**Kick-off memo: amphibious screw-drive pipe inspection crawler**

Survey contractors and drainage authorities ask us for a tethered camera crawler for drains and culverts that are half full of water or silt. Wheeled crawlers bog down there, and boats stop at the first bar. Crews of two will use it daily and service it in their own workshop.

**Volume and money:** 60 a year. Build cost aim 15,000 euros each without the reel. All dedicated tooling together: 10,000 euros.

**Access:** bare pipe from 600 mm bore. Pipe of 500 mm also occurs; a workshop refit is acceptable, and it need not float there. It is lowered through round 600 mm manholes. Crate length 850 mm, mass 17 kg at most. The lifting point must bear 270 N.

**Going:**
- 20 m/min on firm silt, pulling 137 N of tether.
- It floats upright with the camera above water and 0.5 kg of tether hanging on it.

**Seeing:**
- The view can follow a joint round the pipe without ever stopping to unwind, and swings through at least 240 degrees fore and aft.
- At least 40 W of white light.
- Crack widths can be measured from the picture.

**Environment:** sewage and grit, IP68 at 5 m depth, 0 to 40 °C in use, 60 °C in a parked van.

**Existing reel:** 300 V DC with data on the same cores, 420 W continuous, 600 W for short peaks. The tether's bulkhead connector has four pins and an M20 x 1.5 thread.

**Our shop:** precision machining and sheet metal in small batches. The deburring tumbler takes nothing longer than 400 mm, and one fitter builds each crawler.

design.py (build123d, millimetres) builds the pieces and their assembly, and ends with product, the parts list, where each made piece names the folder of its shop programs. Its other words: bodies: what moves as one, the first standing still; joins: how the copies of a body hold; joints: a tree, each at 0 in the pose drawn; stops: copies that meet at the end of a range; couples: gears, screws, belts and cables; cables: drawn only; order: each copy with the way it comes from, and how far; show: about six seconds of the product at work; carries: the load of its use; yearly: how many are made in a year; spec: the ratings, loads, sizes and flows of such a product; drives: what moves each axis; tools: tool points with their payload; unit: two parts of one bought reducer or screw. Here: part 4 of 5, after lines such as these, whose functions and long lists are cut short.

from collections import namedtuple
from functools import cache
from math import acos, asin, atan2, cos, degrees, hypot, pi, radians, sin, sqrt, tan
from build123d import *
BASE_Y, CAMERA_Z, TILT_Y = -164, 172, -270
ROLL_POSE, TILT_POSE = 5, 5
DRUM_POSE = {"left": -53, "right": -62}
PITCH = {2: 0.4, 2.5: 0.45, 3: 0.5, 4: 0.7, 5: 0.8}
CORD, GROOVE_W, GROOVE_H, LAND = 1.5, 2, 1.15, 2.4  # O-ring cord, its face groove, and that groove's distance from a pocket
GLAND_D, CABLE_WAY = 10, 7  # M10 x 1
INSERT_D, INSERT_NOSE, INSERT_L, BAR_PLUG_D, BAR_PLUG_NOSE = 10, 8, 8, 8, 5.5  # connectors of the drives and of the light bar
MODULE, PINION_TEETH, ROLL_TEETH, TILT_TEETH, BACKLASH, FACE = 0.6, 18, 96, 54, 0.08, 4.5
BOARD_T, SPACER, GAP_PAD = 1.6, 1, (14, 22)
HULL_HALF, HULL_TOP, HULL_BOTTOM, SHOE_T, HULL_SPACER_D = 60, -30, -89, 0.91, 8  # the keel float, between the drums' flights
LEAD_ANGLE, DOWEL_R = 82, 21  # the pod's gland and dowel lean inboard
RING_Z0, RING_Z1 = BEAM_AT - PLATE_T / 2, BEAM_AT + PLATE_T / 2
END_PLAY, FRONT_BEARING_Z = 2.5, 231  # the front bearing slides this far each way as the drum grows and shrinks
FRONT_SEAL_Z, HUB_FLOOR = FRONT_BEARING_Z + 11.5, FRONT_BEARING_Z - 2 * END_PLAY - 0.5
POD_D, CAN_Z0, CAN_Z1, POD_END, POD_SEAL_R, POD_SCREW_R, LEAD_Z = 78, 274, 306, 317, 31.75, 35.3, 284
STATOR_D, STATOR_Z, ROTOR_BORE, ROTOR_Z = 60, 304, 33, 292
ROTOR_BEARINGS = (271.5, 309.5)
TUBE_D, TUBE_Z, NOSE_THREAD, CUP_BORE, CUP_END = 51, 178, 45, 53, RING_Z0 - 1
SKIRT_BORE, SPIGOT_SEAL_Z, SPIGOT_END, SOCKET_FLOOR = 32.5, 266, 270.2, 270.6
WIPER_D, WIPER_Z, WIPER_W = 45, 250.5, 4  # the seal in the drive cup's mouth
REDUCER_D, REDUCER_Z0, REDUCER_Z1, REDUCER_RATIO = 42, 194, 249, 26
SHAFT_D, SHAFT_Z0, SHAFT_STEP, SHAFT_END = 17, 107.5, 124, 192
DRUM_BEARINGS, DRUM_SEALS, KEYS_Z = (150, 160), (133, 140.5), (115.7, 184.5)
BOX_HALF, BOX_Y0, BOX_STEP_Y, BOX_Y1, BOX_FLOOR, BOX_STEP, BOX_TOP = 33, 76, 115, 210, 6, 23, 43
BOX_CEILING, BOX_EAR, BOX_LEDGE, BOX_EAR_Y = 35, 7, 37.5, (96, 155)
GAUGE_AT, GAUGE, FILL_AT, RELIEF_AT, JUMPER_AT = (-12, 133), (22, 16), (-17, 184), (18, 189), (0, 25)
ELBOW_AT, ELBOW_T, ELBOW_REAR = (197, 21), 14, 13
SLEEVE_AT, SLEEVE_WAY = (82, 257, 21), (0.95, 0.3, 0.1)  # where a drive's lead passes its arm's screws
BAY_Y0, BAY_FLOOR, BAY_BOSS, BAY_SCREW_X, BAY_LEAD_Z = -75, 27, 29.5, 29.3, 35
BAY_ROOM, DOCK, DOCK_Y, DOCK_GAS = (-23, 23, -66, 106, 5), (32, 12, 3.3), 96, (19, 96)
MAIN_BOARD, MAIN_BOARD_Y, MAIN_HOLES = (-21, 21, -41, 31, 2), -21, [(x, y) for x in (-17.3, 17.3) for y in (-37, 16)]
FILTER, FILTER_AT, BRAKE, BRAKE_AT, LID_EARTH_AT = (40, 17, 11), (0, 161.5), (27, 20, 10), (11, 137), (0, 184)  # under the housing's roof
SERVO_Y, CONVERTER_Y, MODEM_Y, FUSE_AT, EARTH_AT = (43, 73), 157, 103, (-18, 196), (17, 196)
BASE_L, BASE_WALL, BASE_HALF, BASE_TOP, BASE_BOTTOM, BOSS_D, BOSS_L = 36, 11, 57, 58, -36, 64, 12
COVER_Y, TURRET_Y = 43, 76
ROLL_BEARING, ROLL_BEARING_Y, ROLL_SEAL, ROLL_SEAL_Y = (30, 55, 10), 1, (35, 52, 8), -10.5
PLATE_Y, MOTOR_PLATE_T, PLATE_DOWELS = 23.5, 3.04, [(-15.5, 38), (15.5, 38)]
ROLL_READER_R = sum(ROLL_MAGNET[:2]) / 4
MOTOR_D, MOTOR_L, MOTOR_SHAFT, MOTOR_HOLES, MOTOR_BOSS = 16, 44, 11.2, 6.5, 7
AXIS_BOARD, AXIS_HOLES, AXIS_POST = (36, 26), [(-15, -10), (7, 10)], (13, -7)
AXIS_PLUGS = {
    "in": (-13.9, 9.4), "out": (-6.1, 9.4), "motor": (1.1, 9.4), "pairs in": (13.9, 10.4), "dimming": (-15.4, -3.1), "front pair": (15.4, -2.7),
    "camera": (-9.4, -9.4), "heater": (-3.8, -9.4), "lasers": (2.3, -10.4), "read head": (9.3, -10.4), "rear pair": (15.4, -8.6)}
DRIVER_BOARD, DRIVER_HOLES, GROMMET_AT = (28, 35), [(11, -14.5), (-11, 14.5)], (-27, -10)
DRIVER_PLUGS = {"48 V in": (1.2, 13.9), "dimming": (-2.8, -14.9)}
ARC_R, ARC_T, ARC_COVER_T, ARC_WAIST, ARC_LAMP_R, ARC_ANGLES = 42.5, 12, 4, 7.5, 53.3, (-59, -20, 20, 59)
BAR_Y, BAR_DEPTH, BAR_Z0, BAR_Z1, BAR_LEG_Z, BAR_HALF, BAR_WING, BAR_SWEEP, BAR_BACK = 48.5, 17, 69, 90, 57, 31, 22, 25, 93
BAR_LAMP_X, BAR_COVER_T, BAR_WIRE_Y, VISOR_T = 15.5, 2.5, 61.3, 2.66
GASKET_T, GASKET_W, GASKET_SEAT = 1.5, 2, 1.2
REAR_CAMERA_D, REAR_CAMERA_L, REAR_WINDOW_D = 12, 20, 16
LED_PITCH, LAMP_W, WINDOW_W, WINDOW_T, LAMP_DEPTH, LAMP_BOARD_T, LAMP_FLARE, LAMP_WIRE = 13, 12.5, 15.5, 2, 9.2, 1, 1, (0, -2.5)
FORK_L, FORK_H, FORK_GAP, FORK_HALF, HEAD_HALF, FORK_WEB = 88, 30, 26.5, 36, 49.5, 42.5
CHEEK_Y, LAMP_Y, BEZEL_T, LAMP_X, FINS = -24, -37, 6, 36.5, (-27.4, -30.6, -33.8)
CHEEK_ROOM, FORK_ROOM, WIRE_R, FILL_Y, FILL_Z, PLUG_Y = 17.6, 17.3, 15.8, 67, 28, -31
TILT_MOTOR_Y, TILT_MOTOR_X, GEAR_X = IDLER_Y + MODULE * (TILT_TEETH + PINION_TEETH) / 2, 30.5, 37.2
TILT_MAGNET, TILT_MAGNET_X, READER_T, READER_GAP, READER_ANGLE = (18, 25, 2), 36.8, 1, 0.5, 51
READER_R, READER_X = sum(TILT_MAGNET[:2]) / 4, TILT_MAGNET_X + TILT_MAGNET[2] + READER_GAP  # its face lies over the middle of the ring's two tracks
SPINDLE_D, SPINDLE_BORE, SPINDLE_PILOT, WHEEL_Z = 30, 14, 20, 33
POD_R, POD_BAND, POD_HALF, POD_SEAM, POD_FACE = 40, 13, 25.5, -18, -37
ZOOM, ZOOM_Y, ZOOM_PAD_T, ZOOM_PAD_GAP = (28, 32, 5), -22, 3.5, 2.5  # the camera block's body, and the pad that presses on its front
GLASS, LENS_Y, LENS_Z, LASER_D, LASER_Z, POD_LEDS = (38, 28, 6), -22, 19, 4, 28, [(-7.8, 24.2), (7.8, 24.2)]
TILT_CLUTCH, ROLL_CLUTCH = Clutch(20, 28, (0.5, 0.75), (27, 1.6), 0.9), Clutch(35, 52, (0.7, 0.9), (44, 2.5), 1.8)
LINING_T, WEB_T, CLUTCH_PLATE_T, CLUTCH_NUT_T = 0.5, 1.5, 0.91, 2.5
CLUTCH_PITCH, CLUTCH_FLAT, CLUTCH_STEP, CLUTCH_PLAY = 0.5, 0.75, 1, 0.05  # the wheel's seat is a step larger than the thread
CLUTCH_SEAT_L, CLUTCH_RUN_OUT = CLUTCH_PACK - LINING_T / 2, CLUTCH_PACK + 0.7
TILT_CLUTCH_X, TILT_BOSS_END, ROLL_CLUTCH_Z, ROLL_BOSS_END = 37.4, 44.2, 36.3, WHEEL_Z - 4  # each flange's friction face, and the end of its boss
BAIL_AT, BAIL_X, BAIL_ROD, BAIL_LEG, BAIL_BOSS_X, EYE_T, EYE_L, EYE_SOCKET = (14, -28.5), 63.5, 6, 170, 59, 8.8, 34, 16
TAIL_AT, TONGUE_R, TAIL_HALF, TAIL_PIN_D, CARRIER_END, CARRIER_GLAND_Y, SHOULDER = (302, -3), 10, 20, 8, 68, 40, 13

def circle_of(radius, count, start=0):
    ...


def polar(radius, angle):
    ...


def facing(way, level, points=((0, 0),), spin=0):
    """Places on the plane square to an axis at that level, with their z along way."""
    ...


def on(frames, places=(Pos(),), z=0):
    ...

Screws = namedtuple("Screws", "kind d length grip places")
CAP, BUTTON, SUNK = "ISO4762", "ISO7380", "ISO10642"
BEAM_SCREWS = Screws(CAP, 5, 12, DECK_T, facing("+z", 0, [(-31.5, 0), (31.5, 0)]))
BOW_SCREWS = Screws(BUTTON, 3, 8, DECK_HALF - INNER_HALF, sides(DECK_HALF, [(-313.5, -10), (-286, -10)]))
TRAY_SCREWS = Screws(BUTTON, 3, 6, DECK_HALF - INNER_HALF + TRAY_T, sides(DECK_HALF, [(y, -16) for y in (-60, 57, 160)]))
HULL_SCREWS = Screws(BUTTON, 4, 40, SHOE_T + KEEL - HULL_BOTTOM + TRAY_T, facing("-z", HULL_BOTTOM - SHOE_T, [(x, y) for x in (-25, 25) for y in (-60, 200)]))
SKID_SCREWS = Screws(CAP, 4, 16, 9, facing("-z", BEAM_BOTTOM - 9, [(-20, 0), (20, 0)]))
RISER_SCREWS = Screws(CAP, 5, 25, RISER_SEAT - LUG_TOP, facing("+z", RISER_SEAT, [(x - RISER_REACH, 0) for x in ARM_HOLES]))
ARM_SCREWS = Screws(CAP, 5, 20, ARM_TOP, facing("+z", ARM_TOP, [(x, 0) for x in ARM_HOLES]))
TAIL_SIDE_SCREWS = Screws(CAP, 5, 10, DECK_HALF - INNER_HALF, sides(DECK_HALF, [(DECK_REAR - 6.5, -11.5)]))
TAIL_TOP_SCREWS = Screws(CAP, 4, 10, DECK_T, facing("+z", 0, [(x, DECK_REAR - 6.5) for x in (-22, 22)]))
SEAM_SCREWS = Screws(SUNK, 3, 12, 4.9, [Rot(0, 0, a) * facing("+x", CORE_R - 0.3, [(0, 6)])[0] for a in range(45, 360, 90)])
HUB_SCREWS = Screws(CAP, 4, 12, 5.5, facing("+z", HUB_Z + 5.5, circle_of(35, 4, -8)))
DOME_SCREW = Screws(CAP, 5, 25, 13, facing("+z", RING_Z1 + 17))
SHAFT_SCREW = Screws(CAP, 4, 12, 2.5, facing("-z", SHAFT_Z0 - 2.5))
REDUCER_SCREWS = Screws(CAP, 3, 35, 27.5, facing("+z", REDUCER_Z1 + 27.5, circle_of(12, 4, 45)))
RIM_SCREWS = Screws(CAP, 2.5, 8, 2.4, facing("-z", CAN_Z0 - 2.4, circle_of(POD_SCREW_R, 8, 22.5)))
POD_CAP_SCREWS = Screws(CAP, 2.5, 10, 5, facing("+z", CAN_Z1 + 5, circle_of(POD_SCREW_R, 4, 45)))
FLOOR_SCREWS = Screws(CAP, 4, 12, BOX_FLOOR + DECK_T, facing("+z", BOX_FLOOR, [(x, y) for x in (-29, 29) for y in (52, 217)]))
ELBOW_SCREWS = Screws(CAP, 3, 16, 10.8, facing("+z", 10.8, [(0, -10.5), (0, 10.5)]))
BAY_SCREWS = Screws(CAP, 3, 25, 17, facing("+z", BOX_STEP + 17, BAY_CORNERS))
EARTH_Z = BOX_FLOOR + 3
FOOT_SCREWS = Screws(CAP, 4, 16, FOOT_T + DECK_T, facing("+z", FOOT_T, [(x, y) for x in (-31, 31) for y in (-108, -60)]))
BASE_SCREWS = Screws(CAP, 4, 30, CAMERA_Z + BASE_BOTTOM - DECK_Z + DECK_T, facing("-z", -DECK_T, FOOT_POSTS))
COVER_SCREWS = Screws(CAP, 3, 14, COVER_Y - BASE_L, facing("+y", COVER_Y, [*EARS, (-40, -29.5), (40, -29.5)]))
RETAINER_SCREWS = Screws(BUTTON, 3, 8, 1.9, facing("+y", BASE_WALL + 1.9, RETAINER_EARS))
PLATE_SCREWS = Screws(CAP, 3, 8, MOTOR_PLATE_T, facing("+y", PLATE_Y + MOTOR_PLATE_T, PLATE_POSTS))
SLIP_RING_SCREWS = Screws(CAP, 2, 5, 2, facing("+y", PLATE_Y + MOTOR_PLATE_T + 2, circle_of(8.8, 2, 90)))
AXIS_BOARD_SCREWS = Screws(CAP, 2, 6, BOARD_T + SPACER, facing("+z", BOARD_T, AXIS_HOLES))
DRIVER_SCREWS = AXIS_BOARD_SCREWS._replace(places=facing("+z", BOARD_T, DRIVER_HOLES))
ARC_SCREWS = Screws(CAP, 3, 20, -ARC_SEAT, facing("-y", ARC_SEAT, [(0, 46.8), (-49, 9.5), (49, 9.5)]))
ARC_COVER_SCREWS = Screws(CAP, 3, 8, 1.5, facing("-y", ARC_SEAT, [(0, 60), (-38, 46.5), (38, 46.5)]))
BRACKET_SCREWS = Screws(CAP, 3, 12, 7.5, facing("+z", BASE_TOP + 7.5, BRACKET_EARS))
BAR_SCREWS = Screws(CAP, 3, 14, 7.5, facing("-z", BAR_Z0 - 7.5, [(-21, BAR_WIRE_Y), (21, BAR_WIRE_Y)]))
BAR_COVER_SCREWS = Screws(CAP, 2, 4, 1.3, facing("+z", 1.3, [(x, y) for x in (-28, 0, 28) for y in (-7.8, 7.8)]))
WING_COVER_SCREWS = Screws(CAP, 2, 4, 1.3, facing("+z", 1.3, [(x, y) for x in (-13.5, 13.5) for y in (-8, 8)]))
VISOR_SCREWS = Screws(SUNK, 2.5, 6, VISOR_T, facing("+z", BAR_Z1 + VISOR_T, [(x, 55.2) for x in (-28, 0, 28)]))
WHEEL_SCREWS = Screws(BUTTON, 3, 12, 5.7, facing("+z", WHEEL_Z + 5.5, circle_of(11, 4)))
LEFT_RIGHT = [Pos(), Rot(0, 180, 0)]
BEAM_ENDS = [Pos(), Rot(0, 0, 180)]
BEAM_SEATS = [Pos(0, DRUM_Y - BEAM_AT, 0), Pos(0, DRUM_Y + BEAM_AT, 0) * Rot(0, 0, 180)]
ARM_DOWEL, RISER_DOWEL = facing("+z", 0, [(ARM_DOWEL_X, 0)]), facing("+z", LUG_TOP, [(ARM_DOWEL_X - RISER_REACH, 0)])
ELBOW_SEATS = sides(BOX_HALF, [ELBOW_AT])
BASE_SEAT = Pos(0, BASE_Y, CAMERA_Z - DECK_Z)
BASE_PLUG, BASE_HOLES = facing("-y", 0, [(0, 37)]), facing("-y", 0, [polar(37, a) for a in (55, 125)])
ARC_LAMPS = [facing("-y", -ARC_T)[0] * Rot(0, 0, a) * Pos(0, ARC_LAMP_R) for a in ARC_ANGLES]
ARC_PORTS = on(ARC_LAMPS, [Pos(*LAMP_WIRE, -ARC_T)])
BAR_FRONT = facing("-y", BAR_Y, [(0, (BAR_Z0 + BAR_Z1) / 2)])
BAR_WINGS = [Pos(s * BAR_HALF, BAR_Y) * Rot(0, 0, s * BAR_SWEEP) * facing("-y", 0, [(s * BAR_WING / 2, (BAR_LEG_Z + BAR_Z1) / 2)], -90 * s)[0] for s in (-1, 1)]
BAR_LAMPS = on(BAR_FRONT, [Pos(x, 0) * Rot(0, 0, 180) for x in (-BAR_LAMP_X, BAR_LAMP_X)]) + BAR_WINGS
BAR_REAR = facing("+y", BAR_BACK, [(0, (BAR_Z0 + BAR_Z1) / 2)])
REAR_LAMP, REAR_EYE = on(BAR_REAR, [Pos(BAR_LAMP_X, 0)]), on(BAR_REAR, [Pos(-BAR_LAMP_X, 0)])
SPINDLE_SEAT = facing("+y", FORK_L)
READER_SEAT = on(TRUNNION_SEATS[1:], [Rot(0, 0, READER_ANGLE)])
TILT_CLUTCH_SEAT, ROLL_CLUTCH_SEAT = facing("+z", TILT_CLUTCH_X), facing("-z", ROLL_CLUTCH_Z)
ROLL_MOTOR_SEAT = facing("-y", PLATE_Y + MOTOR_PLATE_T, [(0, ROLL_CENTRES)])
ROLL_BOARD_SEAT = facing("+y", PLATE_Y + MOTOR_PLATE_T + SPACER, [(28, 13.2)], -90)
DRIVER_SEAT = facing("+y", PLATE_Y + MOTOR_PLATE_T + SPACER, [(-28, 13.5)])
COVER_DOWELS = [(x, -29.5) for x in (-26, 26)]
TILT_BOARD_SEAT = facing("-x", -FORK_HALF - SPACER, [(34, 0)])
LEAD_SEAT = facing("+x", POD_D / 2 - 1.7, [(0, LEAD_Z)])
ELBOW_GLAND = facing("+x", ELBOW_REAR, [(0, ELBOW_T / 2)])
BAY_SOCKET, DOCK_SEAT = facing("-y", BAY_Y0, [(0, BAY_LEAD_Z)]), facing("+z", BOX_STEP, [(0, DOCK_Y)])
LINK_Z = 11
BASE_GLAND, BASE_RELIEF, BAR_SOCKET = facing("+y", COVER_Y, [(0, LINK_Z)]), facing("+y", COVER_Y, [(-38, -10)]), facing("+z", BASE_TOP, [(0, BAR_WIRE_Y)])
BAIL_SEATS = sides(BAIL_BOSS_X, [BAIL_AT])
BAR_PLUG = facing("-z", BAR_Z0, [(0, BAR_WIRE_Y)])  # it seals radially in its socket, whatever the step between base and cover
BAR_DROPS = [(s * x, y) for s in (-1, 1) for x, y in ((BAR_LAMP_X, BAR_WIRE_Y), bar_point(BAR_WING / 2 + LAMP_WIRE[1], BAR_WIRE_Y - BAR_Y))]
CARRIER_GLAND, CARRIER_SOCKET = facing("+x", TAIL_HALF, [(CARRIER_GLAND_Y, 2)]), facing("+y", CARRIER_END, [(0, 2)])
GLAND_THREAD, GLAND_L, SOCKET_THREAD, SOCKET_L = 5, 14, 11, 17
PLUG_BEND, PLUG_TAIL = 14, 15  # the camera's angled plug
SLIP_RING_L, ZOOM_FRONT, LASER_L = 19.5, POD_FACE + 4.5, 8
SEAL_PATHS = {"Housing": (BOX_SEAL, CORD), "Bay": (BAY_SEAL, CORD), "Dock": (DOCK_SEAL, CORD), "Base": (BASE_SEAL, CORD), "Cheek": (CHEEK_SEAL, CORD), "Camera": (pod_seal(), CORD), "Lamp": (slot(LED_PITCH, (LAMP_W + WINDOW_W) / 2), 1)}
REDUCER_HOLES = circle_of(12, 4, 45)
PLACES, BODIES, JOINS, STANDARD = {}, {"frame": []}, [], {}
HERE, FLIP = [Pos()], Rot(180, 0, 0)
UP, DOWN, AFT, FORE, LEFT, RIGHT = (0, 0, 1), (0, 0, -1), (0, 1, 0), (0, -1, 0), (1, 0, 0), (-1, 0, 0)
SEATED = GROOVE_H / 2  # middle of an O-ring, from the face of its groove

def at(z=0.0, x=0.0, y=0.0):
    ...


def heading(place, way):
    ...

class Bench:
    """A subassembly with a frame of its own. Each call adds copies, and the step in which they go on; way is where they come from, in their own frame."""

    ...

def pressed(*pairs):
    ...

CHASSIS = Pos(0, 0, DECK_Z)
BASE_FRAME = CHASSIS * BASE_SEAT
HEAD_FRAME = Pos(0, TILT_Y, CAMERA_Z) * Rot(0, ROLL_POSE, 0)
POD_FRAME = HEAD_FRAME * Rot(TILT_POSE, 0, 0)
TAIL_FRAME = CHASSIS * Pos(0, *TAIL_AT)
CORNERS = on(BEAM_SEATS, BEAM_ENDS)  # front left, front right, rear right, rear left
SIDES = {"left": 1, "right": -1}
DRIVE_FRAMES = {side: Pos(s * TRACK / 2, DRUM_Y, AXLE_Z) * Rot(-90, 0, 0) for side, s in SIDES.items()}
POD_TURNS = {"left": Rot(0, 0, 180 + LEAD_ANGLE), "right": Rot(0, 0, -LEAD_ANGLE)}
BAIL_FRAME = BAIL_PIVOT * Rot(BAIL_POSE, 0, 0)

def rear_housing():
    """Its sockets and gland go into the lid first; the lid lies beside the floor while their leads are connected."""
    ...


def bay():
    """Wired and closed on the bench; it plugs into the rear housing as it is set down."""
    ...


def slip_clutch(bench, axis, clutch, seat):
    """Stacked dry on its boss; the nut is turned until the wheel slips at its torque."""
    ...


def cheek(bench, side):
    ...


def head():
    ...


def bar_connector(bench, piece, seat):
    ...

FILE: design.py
def light_bar():
    bench = Bench("light bar", BASE_FRAME)
    bar = bench.put("Light bar")
    bar_connector(bench, "Bar plug", BAR_PLUG)
    bench.lamps(BAR_LAMPS + REAR_LAMP, bar)
    bench.put("Rear camera", on(REAR_EYE, z=-WINDOW_T - 0.8), glue=bar)
    bench.o_ring(13, 1, on(REAR_EYE, z=-WINDOW_T - 0.39))
    bench.put("Rear window", on(REAR_EYE, z=-WINDOW_T))
    bench.put("Rear bezel", BAR_REAR)
    bench.put("Bar cover", BAR_FRONT)
    bench.screw(BAR_COVER_SCREWS, BAR_FRONT + BAR_REAR)
    bench.put("Wing cover", BAR_WINGS)
    bench.screw(WING_COVER_SCREWS, BAR_WINGS)
    bench.put("Bar gasket", at(BAR_Z1 - GASKET_SEAT), glue=bar)  # adhesive-backed
    bench.put("Visor")
    bench.screw(VISOR_SCREWS)
    bench.put("Bar bracket", way=DOWN)
    bench.screw(BAR_SCREWS)
    return bench


def camera():
    bench = Bench("camera", BASE_FRAME)
    base = bench.put("Camera base")
    bench.put("Roll seal", facing("+y", ROLL_SEAL_Y), travel=60, press=base)
    bench.bearing("CRB3010", facing("+y", ROLL_BEARING_Y)[0], "fork", "frame", travel=50)  # retainer and roll hub clamp its rings
    bench.put("Bearing retainer", way=AFT)
    bench.screw(RETAINER_SCREWS)
    bench.screw(Screws(BUTTON, 3, 4, 0, BASE_PLUG))
    bench.o_ring(5, CORD, on(ARC_PORTS, z=SEATED))
    arc = bench.put("Lamp arc", way=FORE)
    bench.lamps(ARC_LAMPS, arc)
    bench.put("Arc cover", way=FORE)
    bench.screw(ARC_COVER_SCREWS)
    bench.screw(ARC_SCREWS)
    bench.take(head(), FORE)
    rolled = [BASE_FRAME.inverse() * HEAD_FRAME]
    seat = on(rolled, SPINDLE_SEAT)
    wheel = Bench("roll wheel", BASE_FRAME * seat[0], "fork")
    hub = wheel.put("Roll hub")
    slip_clutch(wheel, "Roll", ROLL_CLUTCH, ROLL_CLUTCH_SEAT)
    wheel.put("Roll magnet", at(WHEEL_Z + FACE), glue=hub)
    bench.take(wheel, AFT)
    bench.screw(WHEEL_SCREWS, seat, body="fork")
    drive = Bench("roll drive", BASE_FRAME)
    plate = drive.put("Motor plate")
    spin = ROLL_POSE * ROLL_TEETH / PINION_TEETH
    shaft = drive.gear_motor(ROLL_MOTOR_SEAT, "roll pinion", spin, 30)
    drive.put("Pinion", on(ROLL_MOTOR_SEAT, [Pos(0, 0, MOTOR_SHAFT + 0.3 - FACE) * Rot(0, 0, spin)]), body="roll pinion", glue=shaft)
    drive.put("Angle reader", facing("-y", PLATE_Y, [(-ROLL_READER_R, 0)]), glue=plate)
    drive.put("Grommet", facing("+y", PLATE_Y, [GROMMET_AT]), snap=plate)
    drive.put("Board spacer", on(ROLL_BOARD_SEAT, at(-SPACER, *AXIS_POST)), travel=15, glue=plate)
    drive.board("Axis board", AXIS_BOARD_SCREWS, ROLL_BOARD_SEAT)
    drive.put("Gap pad", DRIVER_SEAT, travel=15, glue=plate)
    drive.board("Lamp driver", DRIVER_SCREWS, DRIVER_SEAT)
    bench.dowel(3, 8, facing("+y", PLATE_Y, PLATE_DOWELS), 5, base)
    bench.take(drive, AFT)
    bench.screw(PLATE_SCREWS)
    capsule, rotor = bench.unit([("Slip ring", "frame", 0), ("Slip ring rotor", "fork", 0)], facing("+y", PLATE_Y + MOTOR_PLATE_T)[0], travel=50)
    pressed((rotor, "Slip ring coupling-1"))
    bench.screw(SLIP_RING_SCREWS)
    cheek(bench, on(rolled, LEFT_RIGHT[1:]))  # once the slip ring's leads are plugged into the board under it
    bench.dowel(3, 10, facing("+y", BASE_L, COVER_DOWELS), 6, base)
    bench.put("Base O-ring", facing("-y", BASE_L - SEATED), DOWN, 60)
    cover = Bench("base cover", BASE_FRAME)
    cover.put("Base cover")
    cover.put("Black gland", BASE_GLAND)
    cover.put("Relief valve", BASE_RELIEF)
    bar_connector(cover, "Bar socket", BAR_SOCKET)
    bench.take(cover, AFT)
    bench.screw(COVER_SCREWS)
    bench.take(light_bar())
    bench.screw(BRACKET_SCREWS)
    return bench


def bearing_nose(side, frame, turned):
    drum = f"{side} drum"
    spindle = Bench(f"{side} shaft", frame * turned, drum)
    shaft = spindle.put("Drum shaft")
    rings = [spindle.bearing("6003", Pos(0, 0, z), drum, "frame", DOWN, 70) for z in DRUM_BEARINGS[::-1]]
    spindle.put("Shaft circlip", at(DRUM_BEARINGS[0] - 1), DOWN, 50)
    bench = Bench(f"{side} nose", frame)
    nose = bench.put("Bearing nose")
    bench.take(spindle, travel=90)
    pressed(*[(inner, *shaft) for inner, _ in rings])
    bench.put("Bore circlip", at(DRUM_BEARINGS[1] + 10))
    for z in DRUM_SEALS[::-1]:
        bench.put("Drum seal", [Pos(0, 0, z + 7) * FLIP], UP, 50, press=nose)  # lips toward the water
    bench.o_ring(44.5, CORD, at(TUBE_Z + 2.2))
    bench.o_ring(14.5, CORD, at(SHAFT_STEP + 3), DOWN, 30, drum)
    bench.put("Key", [turned * Pos(0, 0, KEYS_Z[0])], LEFT, 15, drum, press=shaft)
    return bench


def drum_end(side, name, frame, hub):
    bench = Bench(f"{side} {name}", frame, f"{side} drum")
    hub = bench.put(hub)
    half = bench.put(f"{side.title()} drum half", travel=270, glue=hub)
    bench.put("Hub sleeve", on(HUB_SCREWS.places, z=-HUB_SCREWS.grip), travel=60, glue=half)
    bench.screw(HUB_SCREWS, travel=60)
    return bench, hub, half


def pour(bench, piece, half):
    foam = bench.add(piece, Pos())
    bench.steps.append({"put": [foam], "in_place": "poured"})
    JOINS.append([foam, *half, "glue"])


def drum_on_shaft(bench, side, turned):
    """Both halves are foamed on the bench. The seam is bonded with epoxy while the drum runs true on its shaft; it is leak-tested by the front hub's port and plugged.

    For service it comes off whole, by a long key through that port.
    """
    drum, front = f"{side} drum", turned * FLIP
    rear, cup, rear_half = drum_end(side, "rear half", bench.frame * turned, "Drive cup")
    rear.put("Shaft washer", at(SHAFT_Z0 - SHAFT_SCREW.grip), DOWN, 130, glue=cup)
    ring = rear.put("Seam ring", way=DOWN, glue=rear_half)
    rear.screw(SEAM_SCREWS)
    pour(rear, "Rear drum foam", rear_half)
    bench.take(rear, DOWN, 160)
    bench.screw(SHAFT_SCREW, travel=150, body=drum)
    shell, hub, front_half = drum_end(side, "front half", bench.frame * front, "Front hub")
    pour(shell, "Drum foam", front_half)
    bench.take(shell, DOWN)
    bench.screw(SEAM_SCREWS, [front], body=drum)
    JOINS.append([*front_half, *ring, "glue"])
    bench.put("Drum plug", on([front], z=HUB_FLOOR), travel=50, body=drum)
    return hub


def drive(side):
    """A drum with its drive, between two arms."""
    drum, rotor, frame = f"{side} drum", f"{side} rotor", DRIVE_FRAMES[side] * POD_TURNS[side]
    turned = POD_TURNS[side].inverse() * Rot(0, 0, DRUM_POSE[side])
    front_arm, rear_arm = ([frame.inverse() * CHASSIS * CORNERS[k]] for k in ((0, 3) if side == "left" else (1, 2)))
    bench = Bench(f"{side} drive", frame)
    arm = bench.put("Arm", rear_arm)
    bench.dowel(3, 12, at(RING_Z1, DOWEL_R), 8, arm)
    tube = Bench(f"{side} tube", frame)
    tube.put("Wiper", at(WIPER_Z), press=tube.put("Gear tube"))  # the room behind it is packed with grease
    tube.o_ring(30, CORD, at(SPIGOT_SEAL_Z))
    bench.take(tube, DOWN)
    shell = Bench(f"{side} can", frame)
    can = shell.put("Pod can")
    stack, windings = shell.unit([("Motor stator", "frame", 0), ("Motor windings", "frame", 0)], Pos(0, 0, STATOR_Z) * FLIP)
    shell.put("Black gland", LEAD_SEAT)
    shell.o_ring(62, CORD, at(CAN_Z0 - SEATED), DOWN)
    shell.put("Pod plate", way=DOWN)
    shell.screw(RIM_SCREWS)
    bench.take(shell)
    reducer = Bench(f"{side} reducer", frame)
    case, carrier, sun = reducer.unit([("Reducer", "frame", 0), ("Reducer carrier", drum, turned.orientation.Z), ("Reducer sun", rotor, 0)], Pos())
    reducer.put("Key", [turned * Pos(0, 0, KEYS_Z[1])], LEFT, 15, drum, press=[carrier])
    bench.take(reducer, DOWN, 80)
    bench.screw(REDUCER_SCREWS, travel=80)
    bench.take(bearing_nose(side, frame, turned), DOWN)
    spinner = Bench(f"{side} rotor shaft", frame, rotor)
    shaft = spinner.put("Rotor shaft")
    spinner.put("Motor rotor", [Pos(0, 0, STATOR_Z) * FLIP], DOWN, glue=shaft)
    rings = [spinner.bearing("688", Pos(0, 0, z), rotor, "frame", way, 50) for z, way in zip(ROTOR_BEARINGS, (DOWN, UP))]
    bench.take(spinner, travel=90)
    bench.o_ring(63, CORD, at(CAN_Z1 + SEATED))
    bench.put("Spring washer", at(ROTOR_BEARINGS[1] + 5))
    bench.put("Pod cap")
    bench.screw(POD_CAP_SCREWS)
    JOINS.append([stack, *can, "glue"])
    pressed(*[(inner, *shaft) for inner, _ in rings])
    hub, front = drum_on_shaft(bench, side, turned), turned * FLIP
    _, outer = bench.bearing("6001", front * Pos(0, 0, FRONT_BEARING_Z), "frame", drum)
    bench.put("Drum seal", on([front], z=FRONT_SEAL_Z), body=drum, press=hub)
    support = Bench(f"{side} support", frame * FLIP)
    support.put("Arm", on([FLIP], front_arm))
    support.put("Dome")
    support.put("Stub axle", way=DOWN)
    support.screw(DOME_SCREW)
    bench.take(support, DOWN)
    pressed((outer, *hub))
    return bench


def crawler():
    bench = Bench("crawler", CHASSIS)
    deck = bench.put("Deck")
    bench.clinch(FLOOR_SCREWS, deck)
    bench.clinch(FOOT_SCREWS, deck)
    for k, seat in enumerate(BEAM_SEATS):
        beam = Bench(f"beam {k + 1}", CHASSIS * seat)
        beam.dowel(3, 8, on(BEAM_ENDS, RISER_DOWEL), 4, beam.put("Cross beam"))
        risers = beam.put("Riser", BEAM_ENDS)
        beam.screw(RISER_SCREWS, BEAM_ENDS)
        beam.dowel(3, 8, on(BEAM_ENDS, ARM_DOWEL), 4, risers)
        bench.take(beam, DOWN)
    bench.screw(BEAM_SCREWS, BEAM_SEATS)
    bench.put("Bow", way=FORE)
    bench.screw(BOW_SCREWS)
    bench.put("Tail bracket", way=AFT)
    bench.screw(TAIL_TOP_SCREWS)
    bench.screw(TAIL_SIDE_SCREWS)
    bench.take(rear_housing())
    bench.screw(FLOOR_SCREWS)
    bench.put("Camera foot")
    bench.screw(FOOT_SCREWS)
    bench.put("Dock O-ring", at(BOX_STEP - SEATED))
    bench.take(bay())
    bench.screw(BAY_SCREWS)
    bench.take(camera())
    bench.screw(BASE_SCREWS, travel=70)
    bench.steps.append({"put": [bench.add("Link plug", BAY_SOCKET[0])], "path": [[0, -24, 0], [70, 0, 0]]})
    belly = Bench("tray", CHASSIS)
    tray = belly.put("Belly tray")
    belly.clinch(TRAY_SCREWS, tray)
    belly.clinch(HULL_SCREWS, tray)
    belly.put("Float", travel=60)
    bench.take(belly, DOWN)
    bench.screw(TRAY_SCREWS)
    bench.put("Skid", BEAM_SEATS, DOWN)
    bench.screw(SKID_SCREWS, BEAM_SEATS)
    keel = Bench("keel", CHASSIS)
    block = keel.put("Keel float", glue=keel.put("Keel shoe"))
    keel.put("Keel spacer", on(HULL_SCREWS.places, [Pos(0, 0, -SHOE_T) * FLIP]), travel=70, glue=block)  # the screws clamp these, not the foam
    bench.take(keel, DOWN)
    bench.screw(HULL_SCREWS)
    for side in SIDES:
        bench.take(drive(side), UP, 160)
    bench.screw(ARM_SCREWS, CORNERS)
    for side, seat in zip(SIDES, ELBOW_SEATS):  # the plug on the end of each drive's lead
        elbow = Bench(f"{side} elbow", CHASSIS * seat)
        elbow.put("Motor plug", way=DOWN, glue=elbow.put("Elbow"))
        elbow.put("Gland", ELBOW_GLAND)
        elbow.o_ring(12, CORD, at(SEATED), DOWN)
        bench.take(elbow, heading(seat, UP), 25)
    bench.screw(ELBOW_SCREWS, ELBOW_SEATS)
    bench.steps.append({"put": [bench.add("Chafe sleeve", Plane((s * SLEEVE_AT[0], *SLEEVE_AT[1:]), z_dir=(s * SLEEVE_WAY[0], *SLEEVE_WAY[1:])).location * Pos(0, 0, -4)) for s in SIDES.values()], "in_place": "threaded"})
    hoop = Bench("bail", BAIL_FRAME, "bail")
    rod = hoop.put("Bail")
    hoop.put("Bail eye", [Pos(x, 0, 0) for x in (-BAIL_X, BAIL_X)], AFT, solder=rod)
    bench.take(hoop, FORE, 200)
    bench.put("Bail pin", on([BASE_SEAT], BAIL_SEATS), travel=22)
    tail = Bench("tail", TAIL_FRAME, "tail")
    tail.put("Tail carrier")
    tail.put("Tether socket", CARRIER_SOCKET)
    tail.put("Gland", CARRIER_GLAND)
    bench.take(tail, AFT)
    pin = facing("+x", 0, [TAIL_AT])
    bench.put("Tail pin", pin, travel=50)
    STANDARD["E-clip"] = "DIN6799 6"
    bench.put("E-clip", on(pin, [Pos(0, 0, -TAIL_HALF - 0.85) * Rot(0, 0, -90)]), RIGHT, 15)
    return bench


ORDER = crawler().steps


# ================ Cables
ORANGE, BLACK, RED, GREY, EARTH = "#f47a20 rubber", "black rubber", "red plastic", "grey plastic", "green-yellow plastic"
JUMPER_END = (JUMPER_AT[0], BOX_Y1 - 9, JUMPER_AT[1])  # its cores part here


def run(body, frame, *points):
    """Points of a cable on one body; a point may end in the way that the cable runs there."""
    return [(body, (frame * Pos(p[:3])).position, heading(frame, p[3]) if len(p) == 4 else None) for p in points]


def cable(d, finish, *runs):
    points, through = [p for part in runs for p in part], []
    for before, (body, point, way), after in zip([points[0], *points], points, [*points[1:], points[-1]]):
        way = way or sum(((b - a).normalized() for a, b in ((before[1], point), (point, after[1])) if a != b), Vector()).normalized()
        through.append([body, [round(v, 2) for v in point], [round(v, 3) for v in way]])
    return {"d": d, "finish": finish, "through": through}


def outside_cables():
    leads = []
    for side, s in SIDES.items():
        pod = DRIVE_FRAMES[side] * POD_TURNS[side] * LEAD_SEAT[0]
        elbow = (s * (BOX_HALF + ELBOW_T / 2), ELBOW_AT[0] + ELBOW_REAR + GLAND_L, ELBOW_AT[1], AFT)
        leads.append(cable(6, ORANGE, run("frame", CHASSIS, elbow, (s * 58, 247, 20), (s * SLEEVE_AT[0], *SLEEVE_AT[1:], (s * SLEEVE_WAY[0], *SLEEVE_WAY[1:])), (s * 117, 269.5, 34, (s, 0.15, 0))), run("frame", pod, (0, 0, GLAND_L, DOWN))))
    jumper = cable(6, ORANGE, run("tail", TAIL_FRAME, (TAIL_HALF - GLAND_THREAD, CARRIER_GLAND_Y, 2, LEFT), (TAIL_HALF + GLAND_L, CARRIER_GLAND_Y, 2, LEFT)), run(
        "frame", CHASSIS, (56, 318, 4), (30, 278, 19), (JUMPER_AT[0], BOX_Y1 + GLAND_L, JUMPER_AT[1], FORE), (*JUMPER_END, FORE)))
    link = cable(5, BLACK, run("frame", CHASSIS * BAY_SOCKET[0], (0, PLUG_TAIL, PLUG_BEND, AFT)), run("frame", BASE_FRAME * BASE_GLAND[0], (0, 0, GLAND_L, DOWN)))
    cores = [cable(1.5, finish, run("tail", TAIL_FRAME, (0, CARRIER_END - SOCKET_THREAD, z, FORE), (TAIL_HALF - GLAND_THREAD, CARRIER_GLAND_Y, z, LEFT)))
             for finish, z in ((RED, 3.5), (BLACK, 2), (EARTH, 0.5))]  # the jumper's, from the socket
    return [*leads, jumper, *cores, link]


def inside(d, finish, *points):
    return cable(d, finish, run("frame", CHASSIS, *points))


def housing_cables():
    brick, fuse, lug = BOX_FLOOR + 12.7, BOX_FLOOR + 11, (EARTH_AT[0], EARTH_AT[1] - 8.5, EARTH_Z + 2.1)
    line, coupler, low = FILTER_AT[1] + FILTER[1] / 2, FILTER_AT[1] - FILTER[1] / 2, BOX_CEILING - FILTER[2] + 2
    outlet, dock = CONVERTER_Y - 29, lambda x: (x, DOCK_Y + DOCK[1] / 2 + 1, BOX_STEP - 6, FORE)
    cables = [
        inside(1.5, EARTH, (*JUMPER_END, FORE), (6, 190, 25), (13, 182, 25), (20, 178, 20), (21, 180, 13.5), (*lug, AFT)),  # tether's earth to the floor
        inside(1.5, EARTH, (*lug, FORE), (20.5, 181, 14.5), (21.5, 179.5, 22), (17, 183, 28.5), (LID_EARTH_AT[0] + 8.5, LID_EARTH_AT[1], BOX_CEILING - 5.1, RIGHT)),  # floor to lid
        inside(1.5, RED, (*JUMPER_END, FORE), (FUSE_AT[0] + 25, FUSE_AT[1] - 2, fuse, DOWN)),  # 300 V to the fuse
        inside(1.5, RED, (FUSE_AT[0] + 7, FUSE_AT[1], fuse, UP), (-9, 187, low), (-9, line, low, FORE)),  # fuse to the line filter
        inside(1.5, BLACK, (*JUMPER_END, FORE), (-5, 186, low - 0.5), (-6, line, low, FORE)),  # return to the line filter
        inside(1.5, GREY, (8, MODEM_Y + 11, BOX_FLOOR + 8.3), dock(8)),  # modem: serial line and both video pairs
        inside(1, GREY, (*GAUGE_AT, BOX_CEILING + 1, DOWN), (-9.5, 128, 22.5), (-8.5, 119, 17), dock(-8.5))]  # display
    for s, finish in ((-1, RED), (1, BLACK)):
        cables += [
            inside(1.5, finish, (s * 2.5, line, low, AFT), (s * 4, CONVERTER_Y + 23, brick, DOWN)),  # line filter to the converter
            inside(1.2, finish, (s * 0.7 - 5.5, coupler, low, FORE), (s * 0.7 - 5.5, outlet + 3, brick + 2.5), (s * 0.7 - 5.5, outlet - 8, brick - 2), (s * 0.7 - 5.5, MODEM_Y + 10, BOX_FLOOR + 8)),  # the filter's coupler to the modem
            inside(1, finish, (s * 0.6 + 5, MODEM_Y + 11, BOX_FLOOR + 8.3), dock(s * 0.6 + 5)),  # 12 V for the modem
            inside(2.2, finish, (s * 2, outlet, BOX_STEP - 6.5, FORE), dock(s * 2)),  # 48 V, 1.5 mm2
            inside(1.2, finish, (5 + s * 1.5, outlet + 4, brick), (5 + s * 1.5, outlet + 4, BOX_CEILING - BRAKE[2]))]  # 48 V to the brake clamp
    for side, s in SIDES.items():  # motors: three phases of 0.5 mm2 and five Hall wires
        cables += [
            inside(3.5, GREY, (s * (BOX_HALF - INSERT_L), *ELBOW_AT, (-s, 0, 0)), (s * 13.5, ELBOW_AT[0] - 11.5, brick + 2.3, FORE), (s * 13.5, 138, brick + 2.3, FORE), (s * 13.5, 122, BOX_STEP - 6.2, FORE), dock(s * 13.5)),
            cable(3, GREY, run("frame", CHASSIS * ELBOW_SEATS[s < 0], (-1.5, 0, 2.5, (0.7, 0, 0.7)), (ELBOW_REAR - GLAND_THREAD + 1, 0, ELBOW_T / 2, LEFT))),
            cable(3.5, GREY, run("frame", DRIVE_FRAMES[side] * POD_TURNS[side], (POD_D / 2, 0, LEAD_Z, RIGHT), (31, 0, LEAD_Z, RIGHT), (16, 12, LEAD_Z, (-0.3, 1, 0)), (11, 23, STATOR_Z - 16)))]
    return cables

def bay_cables():
    deck, over, can = BAY_BOSS + BOARD_T, BOX_TOP - 4, 13
    dock = lambda x: (x, DOCK_Y + 4, BAY_FLOOR + 1.5, (0, -0.4, 0.9))
    board = lambda x, y: (x, MAIN_BOARD_Y + y, deck + 4)
    right, left = SERVO_Y
    cables = [
        inside(3.5, GREY, dock(14), (17.5, left + 13, deck + 4, FORE), (can + 1, left + 2, deck + 4)),  # left motor
        inside(3.5, GREY, dock(-14), (-16.5, left + 13, deck + 4, FORE), (-16.5, right + 20, deck + 4, FORE), (-can - 1, right + 7, deck + 4)),  # right motor
        inside(1.2, GREY, dock(-10), (-17, 85, over), (-21, 66, over, FORE), (-21, -30, over, FORE), board(-17, -28)),  # modem, J4
        inside(1, GREY, dock(-7), (-13, 85, over), (-19, 66, over, FORE), (-19, -24, over, FORE), board(-17, -18)),  # display, J6
        inside(1.2, GREY, board(17, -19), (21, -24, over, AFT), (21, left - 22, over, AFT), (can, left - 5, deck + 4)),  # left drive's bus and enable, J5
        inside(1.2, GREY, board(17, -28.5), (19, -34, over, AFT), (19, right - 16, over, AFT), (can, right - 3, deck + 4)),  # right drive's, J8
        inside(2.5, BLACK, (0, MAIN_BOARD_Y - 32, deck + 1.5, FORE), (0, BAY_Y0 + GLAND_THREAD, BAY_LEAD_Z, FORE)),  # camera: 12 V, bus and 48 V, J7
        inside(1.5, GREY, dock(7), (7, 87, over, FORE), (7, -45, over, FORE), (2, BAY_ROOM[2] + 2, BAY_LEAD_Z + 2), (2, BAY_Y0 + GLAND_THREAD, BAY_LEAD_Z + 2, FORE))]  # both video pairs
    for s, finish in ((-1, RED), (1, BLACK)):
        plug = lambda x: (x + s * 1.5, MAIN_BOARD_Y + 30, deck + 2.5)
        cables += [
            *[inside(1.6, finish, dock(s * x), (s * x, 87, over, FORE), (s * x, right - can, over, FORE), (*plug(s * (x - 1.5)), FORE)) for x in (1.5, 4.5)],  # 48 V, 0.75 mm2 to each of J1's four contacts
            inside(1.6, finish, (*plug(13.7), AFT), (16.5 + s, right - can - 2, deck + 2.5, AFT), (16.5 + s, left - 22, deck + 2.5, AFT), (can, left - 10 + s * 1.5, deck + 2.5)),  # left drive, 0.75 mm2, J2
            inside(1.6, finish, (*plug(-13.7), AFT), (-10 + s * 1.5, right - can, deck + 2.5, AFT))]  # right drive, J3
    return cables


def socket(seat, x, y):
    """Where a lead meets a socket on one of the camera's boards."""
    return tuple((seat[0] * Pos(x, y, BOARD_T + 2)).position)


def camera_cables():
    inside = lambda d, finish, *runs: cable(d, finish, *[run("frame", frame, *points) for frame, *points in runs])
    over, brushes, turret = BASE_L - 1.6, PLATE_Y + MOTOR_PLATE_T + 2, BASE_TOP - 8
    link = lambda s, z: (s * 0.5, COVER_Y - GLAND_THREAD, LINK_Z + z, (s * 0.6, -0.8, 0))
    axis = lambda plug: socket(ROLL_BOARD_SEAT, *AXIS_PLUGS[plug])
    to_bar, to_arc, to_head = (socket(DRIVER_SEAT, -10.4, y) for y in (-7.4, 0, 7.4))
    cables = [
        inside(1.5, BLACK, (BASE_FRAME, link(1, -1), (11, over - 1, 8), (26, over, 3), axis("in"))),
        inside(1.2, GREY, (BASE_FRAME, link(1, 1), (11, over - 1, 14), (27, over, 22), axis("pairs in"))),
        inside(1.5, RED, (BASE_FRAME, link(-1, 0), (-11, over - 1, 8), socket(DRIVER_SEAT, *DRIVER_PLUGS["48 V in"]))),
        inside(1.5, RED, (BASE_FRAME, axis("out"), (20, over - 1, 3), (3, brushes, 0))),
        inside(0.9, GREY, (BASE_FRAME, axis("front pair"), (13, over - 1.5, 14), (2, brushes, 3))),
        inside(1.2, RED, (BASE_FRAME, to_head, (-22, over, 4), (-3, brushes, 0))),
        inside(1.2, GREY, (BASE_FRAME, axis("dimming"), (17, over + 1, 10), (0, over, 19), (-20, over, 23), socket(DRIVER_SEAT, *DRIVER_PLUGS["dimming"]))),
        inside(1.2, RED, (BASE_FRAME, axis("motor"), (28, over, 19), (17, 37, 29), (13, 64, 31), (9, 72, 33), (3, 71, 34))),
        inside(1, GREY, (BASE_FRAME, (-ROLL_READER_R - 2, PLATE_Y - 0.5, 0, RIGHT), (GROMMET_AT[0], PLATE_Y - 2.5, -5.5, DOWN), (GROMMET_AT[0], PLATE_Y, GROMMET_AT[1], AFT), (GROMMET_AT[0], brushes, GROMMET_AT[1], AFT), (-8, 32, -12), (11, over - 1, -4), (16, over, 10), axis("read head")))]
    for lamp, angle in zip(ARC_LAMPS, ARC_ANGLES):
        x, z = (46.3, 24) if abs(angle) > 30 else (16.6, 46.5)  # clear of the motor plate
        x *= -angle / abs(angle)
        way = [to_arc, (-42, over, 19)] + [(-33, 33, 38)] * (angle < 30) + [(-16, 33, 47), (4, 32, 47.5)] * (angle < 0) + [(34, 31, 39)] * (angle < -30)
        cables.append(inside(1, RED, (BASE_FRAME, *way, (x, 28, z, FORE), (x, PLATE_Y - 2, z, FORE)), (BASE_FRAME * lamp, (*LAMP_WIRE, -ARC_T - BASE_WALL, UP), (*LAMP_WIRE, -LAMP_DEPTH, UP))))
    for s, y, finish, *start in ((-1, 0, RED, to_bar, (-24, over, 28)), (1, -1, RED, axis("camera"), (22, over, 17)), (1, 1, GREY, axis("rear pair"))):  # to the light bar's socket
        cables.append(inside(1, finish, (BASE_FRAME, *start, (s * 17 + y, 38, 36), (s * 7, 55 + y, 44.5), (s, BAR_WIRE_Y + y, turret, UP))))
    for s, finish in ((-1, RED), (1, GREY)):
        cables.append(inside(1.2, finish, (BASE_FRAME, (s * 0.7, BAR_WIRE_Y, BAR_Z0 + 4), (s * 0.7, BAR_WIRE_Y, BAR_Z1 - 5))))
    for s, lamps in ((-1, BAR_LAMPS[0::2]), (1, BAR_LAMPS[1::2])):
        for lamp, (x, y) in zip(lamps, BAR_DROPS[s + 1:s + 3]):
            path = [(0, BAR_WIRE_Y, BAR_Z1 - 5, UP), (s * 3, BAR_WIRE_Y, BAR_Z1 - 1.5, (s, 0, 0))] + [(s * 27, BAR_WIRE_Y + 0.1, BAR_Z1 - 1.5)] * (abs(x) > 30)
            cables.append(inside(0.8, RED, (BASE_FRAME, *path, (x - s * 3, y - 1.3 * (abs(x) > 30), BAR_Z1 - 1.5), (x, y, BAR_Z1 - 4.5, DOWN)), (BASE_FRAME * lamp, (*LAMP_WIRE, -LAMP_DEPTH - 1, UP), (*LAMP_WIRE, -LAMP_DEPTH, UP))))
    for s, seat, depth in ((1, REAR_LAMP, LAMP_DEPTH), (-1, REAR_EYE, REAR_CAMERA_L + WINDOW_T + 0.8)):  # down the inner lamps' drops, and aft
        for finish, apart in ((RED, -0.4), (BLACK, 0.4)):
            y = BAR_WIRE_Y + apart
            way = [(0, y, BAR_Z1 - 5, UP), (s * 3, y, BAR_Z1 - 2.3, (s, 0, 0)), (s * (BAR_LAMP_X - 3), y, BAR_Z1 - 2.3), (s * BAR_LAMP_X, y, BAR_Z1 - 5, DOWN)]
            cables.append(inside(0.7, finish, (BASE_FRAME, *way), (BASE_FRAME * seat[0], (apart, LAMP_WIRE[1], BAR_WIRE_Y + 3.5 - BAR_BACK, UP), (apart, LAMP_WIRE[1], -depth, UP))))
    return cables


def head_cables():
    fork = lambda *points: run("fork", HEAD_FRAME, *points)
    pod = lambda *points: run("pod", POD_FRAME, *points)
    axis = lambda plug: socket(TILT_BOARD_SEAT, *AXIS_PLUGS[plug])
    rotor, branch = BASE_Y - TILT_Y + PLATE_Y + MOTOR_PLATE_T - SLIP_RING_L - 6, (-12, 71, 0)
    sunk, side, under_rib = FORK_HALF - 1.2, -ZOOM[0] / 2, -FORK_HALF - 5.3
    round_bearing = lambda s: [(s * sunk, *polar(WIRE_R, a)) for a in (90, 120, 150)] + [(s * 33.5, -WIRE_R, 0), (s * 31.8, -19, 0, FORE), (s * 31.8, LAMP_Y + LAMP_DEPTH, 0, FORE)]
    cables = [
        cable(2, RED, fork((0, rotor, 0, FORE), (0, 82, 0, FORE), (*branch, RIGHT), (-33, 68, -2), (-39.5, 58, -10), (-40, 46, -14.8, FORE), (-40, 31, -14.8, FORE), axis("in"))),
        cable(0.9, GREY, fork(branch, (-33, 66, 0), (-40.5, 57, -6), axis("pairs in"))),
        cable(1.2, RED, fork(axis("motor"), (-41.3, 48, -5), (-38.5, 55, -3), (-30, 57, -3, LEFT), (TILT_MOTOR_X - MOTOR_L, TILT_MOTOR_Y, -3, LEFT))),
        cable(0.8, GREY, fork(axis("read head"), (-39.5, 32, 15), (-38, 16, 14.5), (-38.5, 14.5, 5), (-READER_X - 0.5, 12.5, -2.3)) + run("fork", HEAD_FRAME * READER_SEAT[0], (READER_R, -3, READER_X + READER_T / 2, AFT))),
        cable(0.7, RED, fork(branch, (-31, 66, 7), (-38, 57, 12), (-sunk, 48, WIRE_R, FORE), *round_bearing(-1))),
        cable(0.7, RED, fork(branch, (0, 72, 7, LEFT), (33, 72, 7, LEFT), (38, 66, 12), (37, 53, WIRE_R), (sunk, 44, WIRE_R, FORE), *round_bearing(1)))]
    lamps, lasers, heater = (side - 1.4, -4, 1.3), (side - 1.4, -4, -1.3), (side - 1.4, -5, 0)
    for d, finish, start, (y, z), end in (  # through the wire trunnion
            (1, RED, [axis("camera")], (1.2, 0.8), (side, 1.2, 0.8)),
            (0.9, GREY, [axis("front pair"), (under_rib, 38, 0), (under_rib, 26, 0)], (1.2, -0.8), (side, 1.2, -0.8)),
            (0.8, BLACK, [axis("heater"), (under_rib, 25, 6)], (-1.4, 0), (*heater, FORE)),
            (0.8, BLACK, [axis("lasers"), (under_rib, 31, 5), (under_rib, 25, 4)], (-0.4, -1.3), (*lasers, FORE)),
            (0.8, RED, [branch, (-32, 67, 4), (-42, 58, 5), (-43, 48, 4), (under_rib, 38, 2), (under_rib, 26, 2)], (-0.4, 1.3), (*lamps, FORE))):  # the head's lamp string, on to the pod's four LEDs
        cables.append(cable(d, finish, fork(*start, (-43.7, 16, 3 + z), (-44, 5 + y, z, FORE)), pod((-39, y, z, LEFT), (-19, y, z, LEFT), end)))
    for finish, apart in ((RED, -0.35), (BLACK, 0.35)):
        for s in (-1, 1):
            way = [(-15.4, -11, s * 8 + apart), (-14.9, -14, s * 15 + apart), (-12, -15.5 + apart, s * 19.5)]
            cables.append(cable(0.6, finish, pod((*lasers, FORE), *way, (-5, -12 + apart, s * 25), (apart, LENS_Y + LASER_L, s * LASER_Z))))
            cables += [cable(0.6, finish, pod((*lamps, FORE), *way[:2], (-12.5, -13.5 + apart, s * 19.5), (x - 2, -14 + apart, s * z), (x + apart, POD_SEAM, s * z, FORE), (x + apart, LENS_Y, s * z, FORE))) for x, z in POD_LEDS]
        cables.append(cable(0.6, finish, pod((*heater, FORE), (-15.4, -22, apart), (-14.8, POD_FACE + 4.3, apart))))
    return cables


# ================ Pieces
ALUMINIUM, SHEET, STAINLESS = "aluminium 6061-T6", "aluminium 5052-H32", "stainless steel 316"
CLEAR, DARK, STEEL = "aluminium", "black anodised", "stainless steel"
MADE = [
    (ALUMINIUM, CLEAR, [
        "Cross beam", "Bow", "Skid", "Riser", "Arm", "Gear tube", "Bearing nose", "Camera foot", "Camera base", "Base cover", "Rear bezel", "Lamp arc", "Arc cover", "Bar bracket", "Light bar", "Bar cover", "Wing cover",
        "Fork", "Cheek cover", "Lamp bezel", "Pod shell", "Pod front", "Pod back", "Reader bracket", "Tail bracket", "Tail carrier"]),
    (ALUMINIUM, DARK, ["Front hub", "Drive cup", "Dome", "Pod plate", "Pod can", "Pod cap", "Rear housing", "Housing floor", "Elbow", "Bay", "Bay floor", "Window bezel"]),
    ("aluminium 7075-T6", DARK, ["Rotor shaft", "Spindle", "Roll wheel", "Roll hub"]),
    (SHEET, CLEAR, ["Deck", "Motor plate", "Visor"]),
    (SHEET, DARK, ["Belly tray", "Keel shoe", "Gauge frame"]),
    (STAINLESS, STEEL, ["Stub axle", "Drum shaft", "Gear trunnion", "Wire trunnion", "Bearing retainer", "Tilt clutch plate", "Roll clutch plate", "Tail pin", "Bail eye", "Bail pin"]),
    (STAINLESS, "polished stainless steel", ["Bail", "Fill cap"]),
    ("brass C360", "brass", ["Pinion", "Idler", "Tilt wheel", "Tilt clutch nut", "Roll clutch nut"]),
    ("phenolic laminate", "brown plastic", ["Tilt lining", "Roll lining"]),
    ("ABS", "black plastic", ["Seam ring"]),  # it takes epoxy, and grows with the drum that it joins
    ("foam", "dark grey plastic", ["Float", "Keel float"]),  # rigid, closed-cell PVC of 60 kg a cubic metre
    ("PA12", "#1c1c1e paint", ["Left drum half", "Right drum half"]),
    ("acrylic", "clear", ["Gauge window"]),
    ("PC", "clear", ["Pod lens"]),  # UV-stabilised and polished; it bears 120 C
    ("rubber EPDM", BLACK, ["Bar gasket", "Slip ring coupling"]),
    ("foam", BLACK, ["Pressure pad"]),  # firm EPDM sponge
    ("FR4", "green", ["Main board", "Axis board", "Lamp driver"]),
    ("FR4", "white", ["Lamp board"])]


def threaded(male, d, pitch, start, end, points=((0, 0),)):
    return [{"male": male, "d": d, "pitch": pitch, "from": [*p, start], "to": [*p, end]} for p in points]


def planned(places, d, pitch, depth):
    return [{"male": False, "d": d, "pitch": pitch, "from": list(p.position), "to": list((p * Pos(0, 0, -depth)).position)} for p in places]


THREADS = {
    "Bearing nose": threaded(True, NOSE_THREAD, 1, TUBE_Z + 6.8, TUBE_Z + 14), "Gear tube": threaded(False, NOSE_THREAD, 1, TUBE_Z + 5, TUBE_Z + 16),
    "Fill cap": threaded(True, 12, 1, -2, -6), "Fill valve": threaded(True, 12, 1, -6.5, -11.5),
    "Fork": planned(facing("+z", FILL_Z, [(0, FILL_Y)]), 12, 1, FILL_Z - FORK_ROOM), "Rear housing": planned(facing("+z", BOX_TOP, [FILL_AT]), 12, 1, 11),
    "Bail pin": threaded(True, 5, PITCH[5], -1.6, -9), "Camera base": planned(BAIL_SEATS, 5, PITCH[5], 10.5), "Tail carrier": planned(CARRIER_SOCKET, 20, 1.5, 13),
    "Gland": threaded(True, GLAND_D, 1, 0, -GLAND_THREAD), "Black gland": threaded(True, GLAND_D, 1, 0, -GLAND_THREAD), "Relief valve": threaded(True, GLAND_D, 1, 0, -8),
    "Link socket": threaded(True, GLAND_D, 1, 0, -GLAND_THREAD) + threaded(True, GLAND_D, 1, 9, 3), "Link plug": threaded(False, GLAND_D, 1, 3.5, 9), "Drum plug": threaded(True, GLAND_D, 1, 0, -8),
    "Gear trunnion": threaded(True, TILT_CLUTCH.thread, CLUTCH_PITCH, TILT_BOSS_END, TILT_CLUTCH_X + CLUTCH_RUN_OUT), "Tilt clutch nut": threaded(False, TILT_CLUTCH.thread, CLUTCH_PITCH, 0, CLUTCH_NUT_T),
    "Roll hub": threaded(True, ROLL_CLUTCH.thread, CLUTCH_PITCH, ROLL_BOSS_END, ROLL_CLUTCH_Z - CLUTCH_RUN_OUT), "Roll clutch nut": threaded(False, ROLL_CLUTCH.thread, CLUTCH_PITCH, 0, CLUTCH_NUT_T),
    "Tether socket": threaded(True, 20, 1.5, 0, -SOCKET_THREAD), "Test plug": threaded(True, 4, PITCH[4], 0, -4),
    "Reducer": threaded(False, 3, PITCH[3], REDUCER_Z1, REDUCER_Z1 - 9, REDUCER_HOLES), "Gear motor": threaded(False, 2, PITCH[2], 0, -4, circle_of(MOTOR_HOLES, 2))}

MOTOR = "frameless brushless motor kit 60 x 10, 48 V, 5.5 A, 0.5 N m, with Hall board"
REDUCER = "two-stage planetary reducer 42 mm, 26:1, 7.5 N m, keyed 12 mm shaft"
GEAR_MOTOR = "planetary gear motor 16 mm, 12 V, 24 rpm, 0.3 N m"
SLIP_RING = "capsule slip ring 12.5 mm with flange, 12 ways, 2 A, one pair for Ethernet"
ROLLER_BEARING = "crossed roller bearing 30 x 55 x 10, sealed, static 8.4 kN and 175 N m"
FOAM = "two-part pouring resin that sets to a rigid closed-cell foam of 32 kg a cubic metre"
BOUGHT = {  # name, material, finish, grams
    "Motor stator": (MOTOR, "laminated silicon steel", "steel", 67.9),
    "Motor windings": (MOTOR, "copper, potted", "copper", 72.4),
    "Motor rotor": (MOTOR, "steel ring with neodymium magnets", "nickel", 53.6),
    "Reducer": (REDUCER, "steel", "steel", 210),
    "Reducer carrier": (REDUCER, "steel", "steel", 130),
    "Reducer sun": (REDUCER, "steel", "steel", 20),
    "Gear motor": (GEAR_MOTOR, "steel", "steel", 40),
    "Gear motor shaft": (GEAR_MOTOR, "steel", "steel", 1),
    "Slip ring": (SLIP_RING, "PA6", "black plastic", 8),
    "Slip ring rotor": (SLIP_RING, "PA6", "black plastic", 2),
    "Grommet": ("rubber grommet for a 6 mm hole, 6 x 3, 3 mm panel", "rubber NBR", BLACK, 0.2),
    "Gap pad": ("thermal gap pad 14 x 22 x 1.2, 3 W/mK, self-adhesive", "silicone", GREY, 1.1),
    "Spring washer": ("wave spring washer 12 x 15.7 x 0.2, 3 waves, 1.1 high, 20 N at 0.7, for a 688 bearing", "spring steel", "steel", 0.1),
    "Tilt spring washer": ("wave spring washer 23.2 x 25.8 x 0.25, 4 waves, 1.1 high, 20 N at 0.5, for a 6803 bearing", "spring steel", "steel", 0.2),
    "Tilt disc spring": ("disc spring 27.5 x 20.5 x 0.5, 1.0 high, 122 N at 0.75", "spring steel", "blackened spring steel", 1),
    "Roll disc spring": ("disc spring 51.5 x 35.5 x 0.7, 1.4 high, 140 N at 0.9", "spring steel", "blackened spring steel", 6),
    "Stop pin": ("hardened dowel pin ISO 8734 3 x 8, stainless C1", "stainless steel 420", STEEL, 0.4),
    "Fuse holder": ("fuse holder 5 x 20, closed, with a fuse of 3.15 A, 500 V DC", "PA6", "black plastic", 4),
    "Earth lug": ("bare ring terminal 1.5 mm2, M3", "copper", "tin", 0.5),
    "Toothed lock washer": ("serrated lock washer DIN 6798 A 3.2, stainless A4", STAINLESS, STEEL, 0.05),
    "Bearing CRB3010 inner ring": (ROLLER_BEARING, "bearing steel", "ground steel", 35),
    "Bearing CRB3010 outer ring": (ROLLER_BEARING, "bearing steel", "ground steel", 85),
    "Drum seal": ("rotary shaft seal 17 x 30 x 7, pressure lip to 5 bar, nbr", "rubber", BLACK, 7.4),
    "Roll seal": ("rotary shaft seal 35 x 52 x 8, two sprung lips back to back, to 3 bar each way, nbr", "rubber", BLACK, 19),
    "Tilt seal": ("rotary shaft seal 17 x 23 x 3, double-acting, to 3 bar each way, nbr", "rubber", BLACK, 1),
    "Wiper": ("rotary dirt seal 45 x 53 x 4, outward lip, nbr", "rubber", BLACK, 1.7),
    "Drum foam": (f"{FOAM}, charge for a front half", "polyurethane resin", "#e3d9a8 plastic", 75),
    "Rear drum foam": (f"{FOAM}, charge for a rear half", "polyurethane resin", "#e3d9a8 plastic", 75),
    "Keel spacer": ("spacer sleeve 4.3 x 8 x 35, aluminium, anodised", ALUMINIUM, CLEAR, 3.4),
    "Drum plug": ("sealing plug DIN 906 M10 x 1, precoated, stainless A4", STAINLESS, STEEL, 4.2),
    "Chafe sleeve": ("rubber cable sleeve 6 x 7.6 x 8", "rubber", BLACK, 0.2),
    "Hub sleeve": ("spacer sleeve 4.3 x 6 x 5.5, stainless A4", STAINLESS, STEEL, 0.6),
    "Shaft circlip": ("shaft circlip DIN 471 17 x 1, groove 16.2 x 1.1", "spring steel", "blackened spring steel", 0.8),
    "Bore circlip": ("bore circlip DIN 472 35 x 1.5, groove 37 x 1.6", "spring steel", "blackened spring steel", 3.3),
    "Key": ("parallel key DIN6885 A 4 x 4 x 14, stainless A4", STAINLESS, STEEL, 1.7),
    "Shaft washer": ("shaft end washer 4.3 x 18 x 2, stainless A4", STAINLESS, STEEL, 3.8),
    "Board spacer": ("round spacer M2 x 1, bore 2.2, outside 4, nylon", "PA6", "white plastic", 0.02),
    "Test plug": ("sealing plug M4 x 4, slotted hexagon head, stainless A4", STAINLESS, STEEL, 1.3),
    "Gland": ("cable gland M10 x 1, cable 4 to 6.5 mm, IP68, stainless", STAINLESS, STEEL, 9),
    "Black gland": ("cable gland M10 x 1, cable 4 to 6.5 mm, IP68, black brass", "brass", "black paint", 9),
    "Tether socket": ("underwater bulkhead connector M20 x 1.5, 4 pins, 600 V 5 A, 2.5 kN", STAINLESS, STEEL, 60),
    "Motor socket": ("keyed socket insert 10 mm, potted, 3 contacts of 8 A and 5 of 1 A", "PA6", "black plastic", 1.5),
    "Motor plug": ("keyed plug insert 10 mm, potted, 3 contacts of 8 A and 5 of 1 A", "PA6", "black plastic", 1.2),
    "Dock socket": ("blind-mate panel socket 32 x 12, keyed, 8 contacts of 15 A and 24 of 1 A", "PA6", "black plastic", 4),
    "Dock plug": ("blind-mate panel plug 32 x 12, keyed, 8 contacts of 15 A and 24 of 1 A", "PA6", "black plastic", 5),
    "Link socket": ("bulkhead socket M10 x 1, keyed, 10 contacts of 3 A, IP68", "brass", "black paint", 7),
    "Link plug": ("angled cable plug M10 x 1, keyed, 10 contacts of 3 A, IP68", "brass", "black paint", 12),
    "Bar socket": ("push-fit bulkhead socket 8 mm with two-hole flange, potted, keyed, 6 contacts of 2 A, IP68", "brass", "nickel", 7),
    "Bar plug": ("push-fit bulkhead plug 8 mm with two-hole flange and radial seal, potted, keyed, 6 contacts of 2 A, IP68", "brass", "nickel", 9),
    "Relief valve": ("pressure relief valve M10 x 1, opens at 1 bar", ALUMINIUM, DARK, 4),
    "Fill valve": ("gas fill valve insert M12 x 1", "brass", "nickel", 4),
    "Converter": ("isolated DC bus converter, quarter brick, 300 V to 48 V, 600 W", "aluminium, potted", "aluminium", 85),
    "Line filter": ("DC line filter with power-line coupler, 400 V 3 A, in a potted insulating case", "PA6", "black plastic", 14),
    "Brake clamp": ("braking shunt regulator with resistor, opens at 52 V, 50 W, in a potted case", "aluminium, potted", "aluminium", 9),
    "Modem": ("power-line modem module with serial port and two single-pair Ethernet ports, 12 V 2 W, in a potted insulating case", "PA6", "black plastic", 14),
    "Motor drive": ("brushless servo drive module, 48 V, 6 A, 12 A peak, Hall inputs, CAN, enable input", "FR4", "black plastic", 18),
    "Pressure display": ("OLED display module 0.5 inch, 3.3 V", "glass", "black glass", 1),
    "Roll magnet": ("absolute encoder ring magnet 46.5 x 39.5 x 2.5, two nonius tracks of 32 and 31 pole pairs on its face", "ferrite", "black plastic", 4.6),
    "Tilt magnet": ("absolute encoder ring magnet 25 x 18 x 2, two nonius tracks of 16 and 15 pole pairs on its face", "ferrite", "black plastic", 1.9),
    "Angle reader": ("absolute magnetic encoder read head, nonius, SSI, 3.3 V", "FR4", "green plastic", 0.1),
    "Zoom camera": ("network zoom camera block, 2.1 megapixels, 10x, single-pair Ethernet, 12 V 3 W", "ABS", "#15151c plastic", 70),
    "Rear camera": ("network camera module 12 x 20, 2.1 megapixels, single-pair Ethernet, 12 V 1 W", "ABS", "black plastic", 4),
    "Camera glass": ("toughened glass window 37.6 x 27.6 x 2, coated", "glass", "clear", 5),
    "Rear window": ("toughened glass window 16 x 2", "glass", "clear", 1.3),
    "Lamp window": ("toughened glass window 28.1 x 15.1 x 2, lapped to 0.05", "glass", "clear", 1.9),
    "Laser window": ("red filter glass window 6 x 4", "glass", "#3a0d0d glass", 0.3),
    "Window heater": ("film heater 12 V 2 W, self-limiting to 40 C", "polyimide", "#b06a2c plastic", 0.1),
    "Laser": ("laser module 4 x 8, 650 nm, 1 mW, 3.3 V", "brass", "black paint", 0.6),
    "Pod LED": ("white power LED 2 W, 700 mA, on a 6.4 mm aluminium base", "aluminium", "white plastic", 0.2),
    "Reflector": ("LED reflector 11.5 x 6, 25 degrees", "PC", "chrome", 0.4),
    **{f"{name} O-ring": (f"O-ring {path.faces()[0].outer_wire().length / pi - cord:.0f} x {cord}, NBR", "rubber NBR", BLACK, round(path.faces()[0].outer_wire().length * cord ** 2 / 1000, 2)) for name, (path, cord) in SEAL_PATHS.items()}}
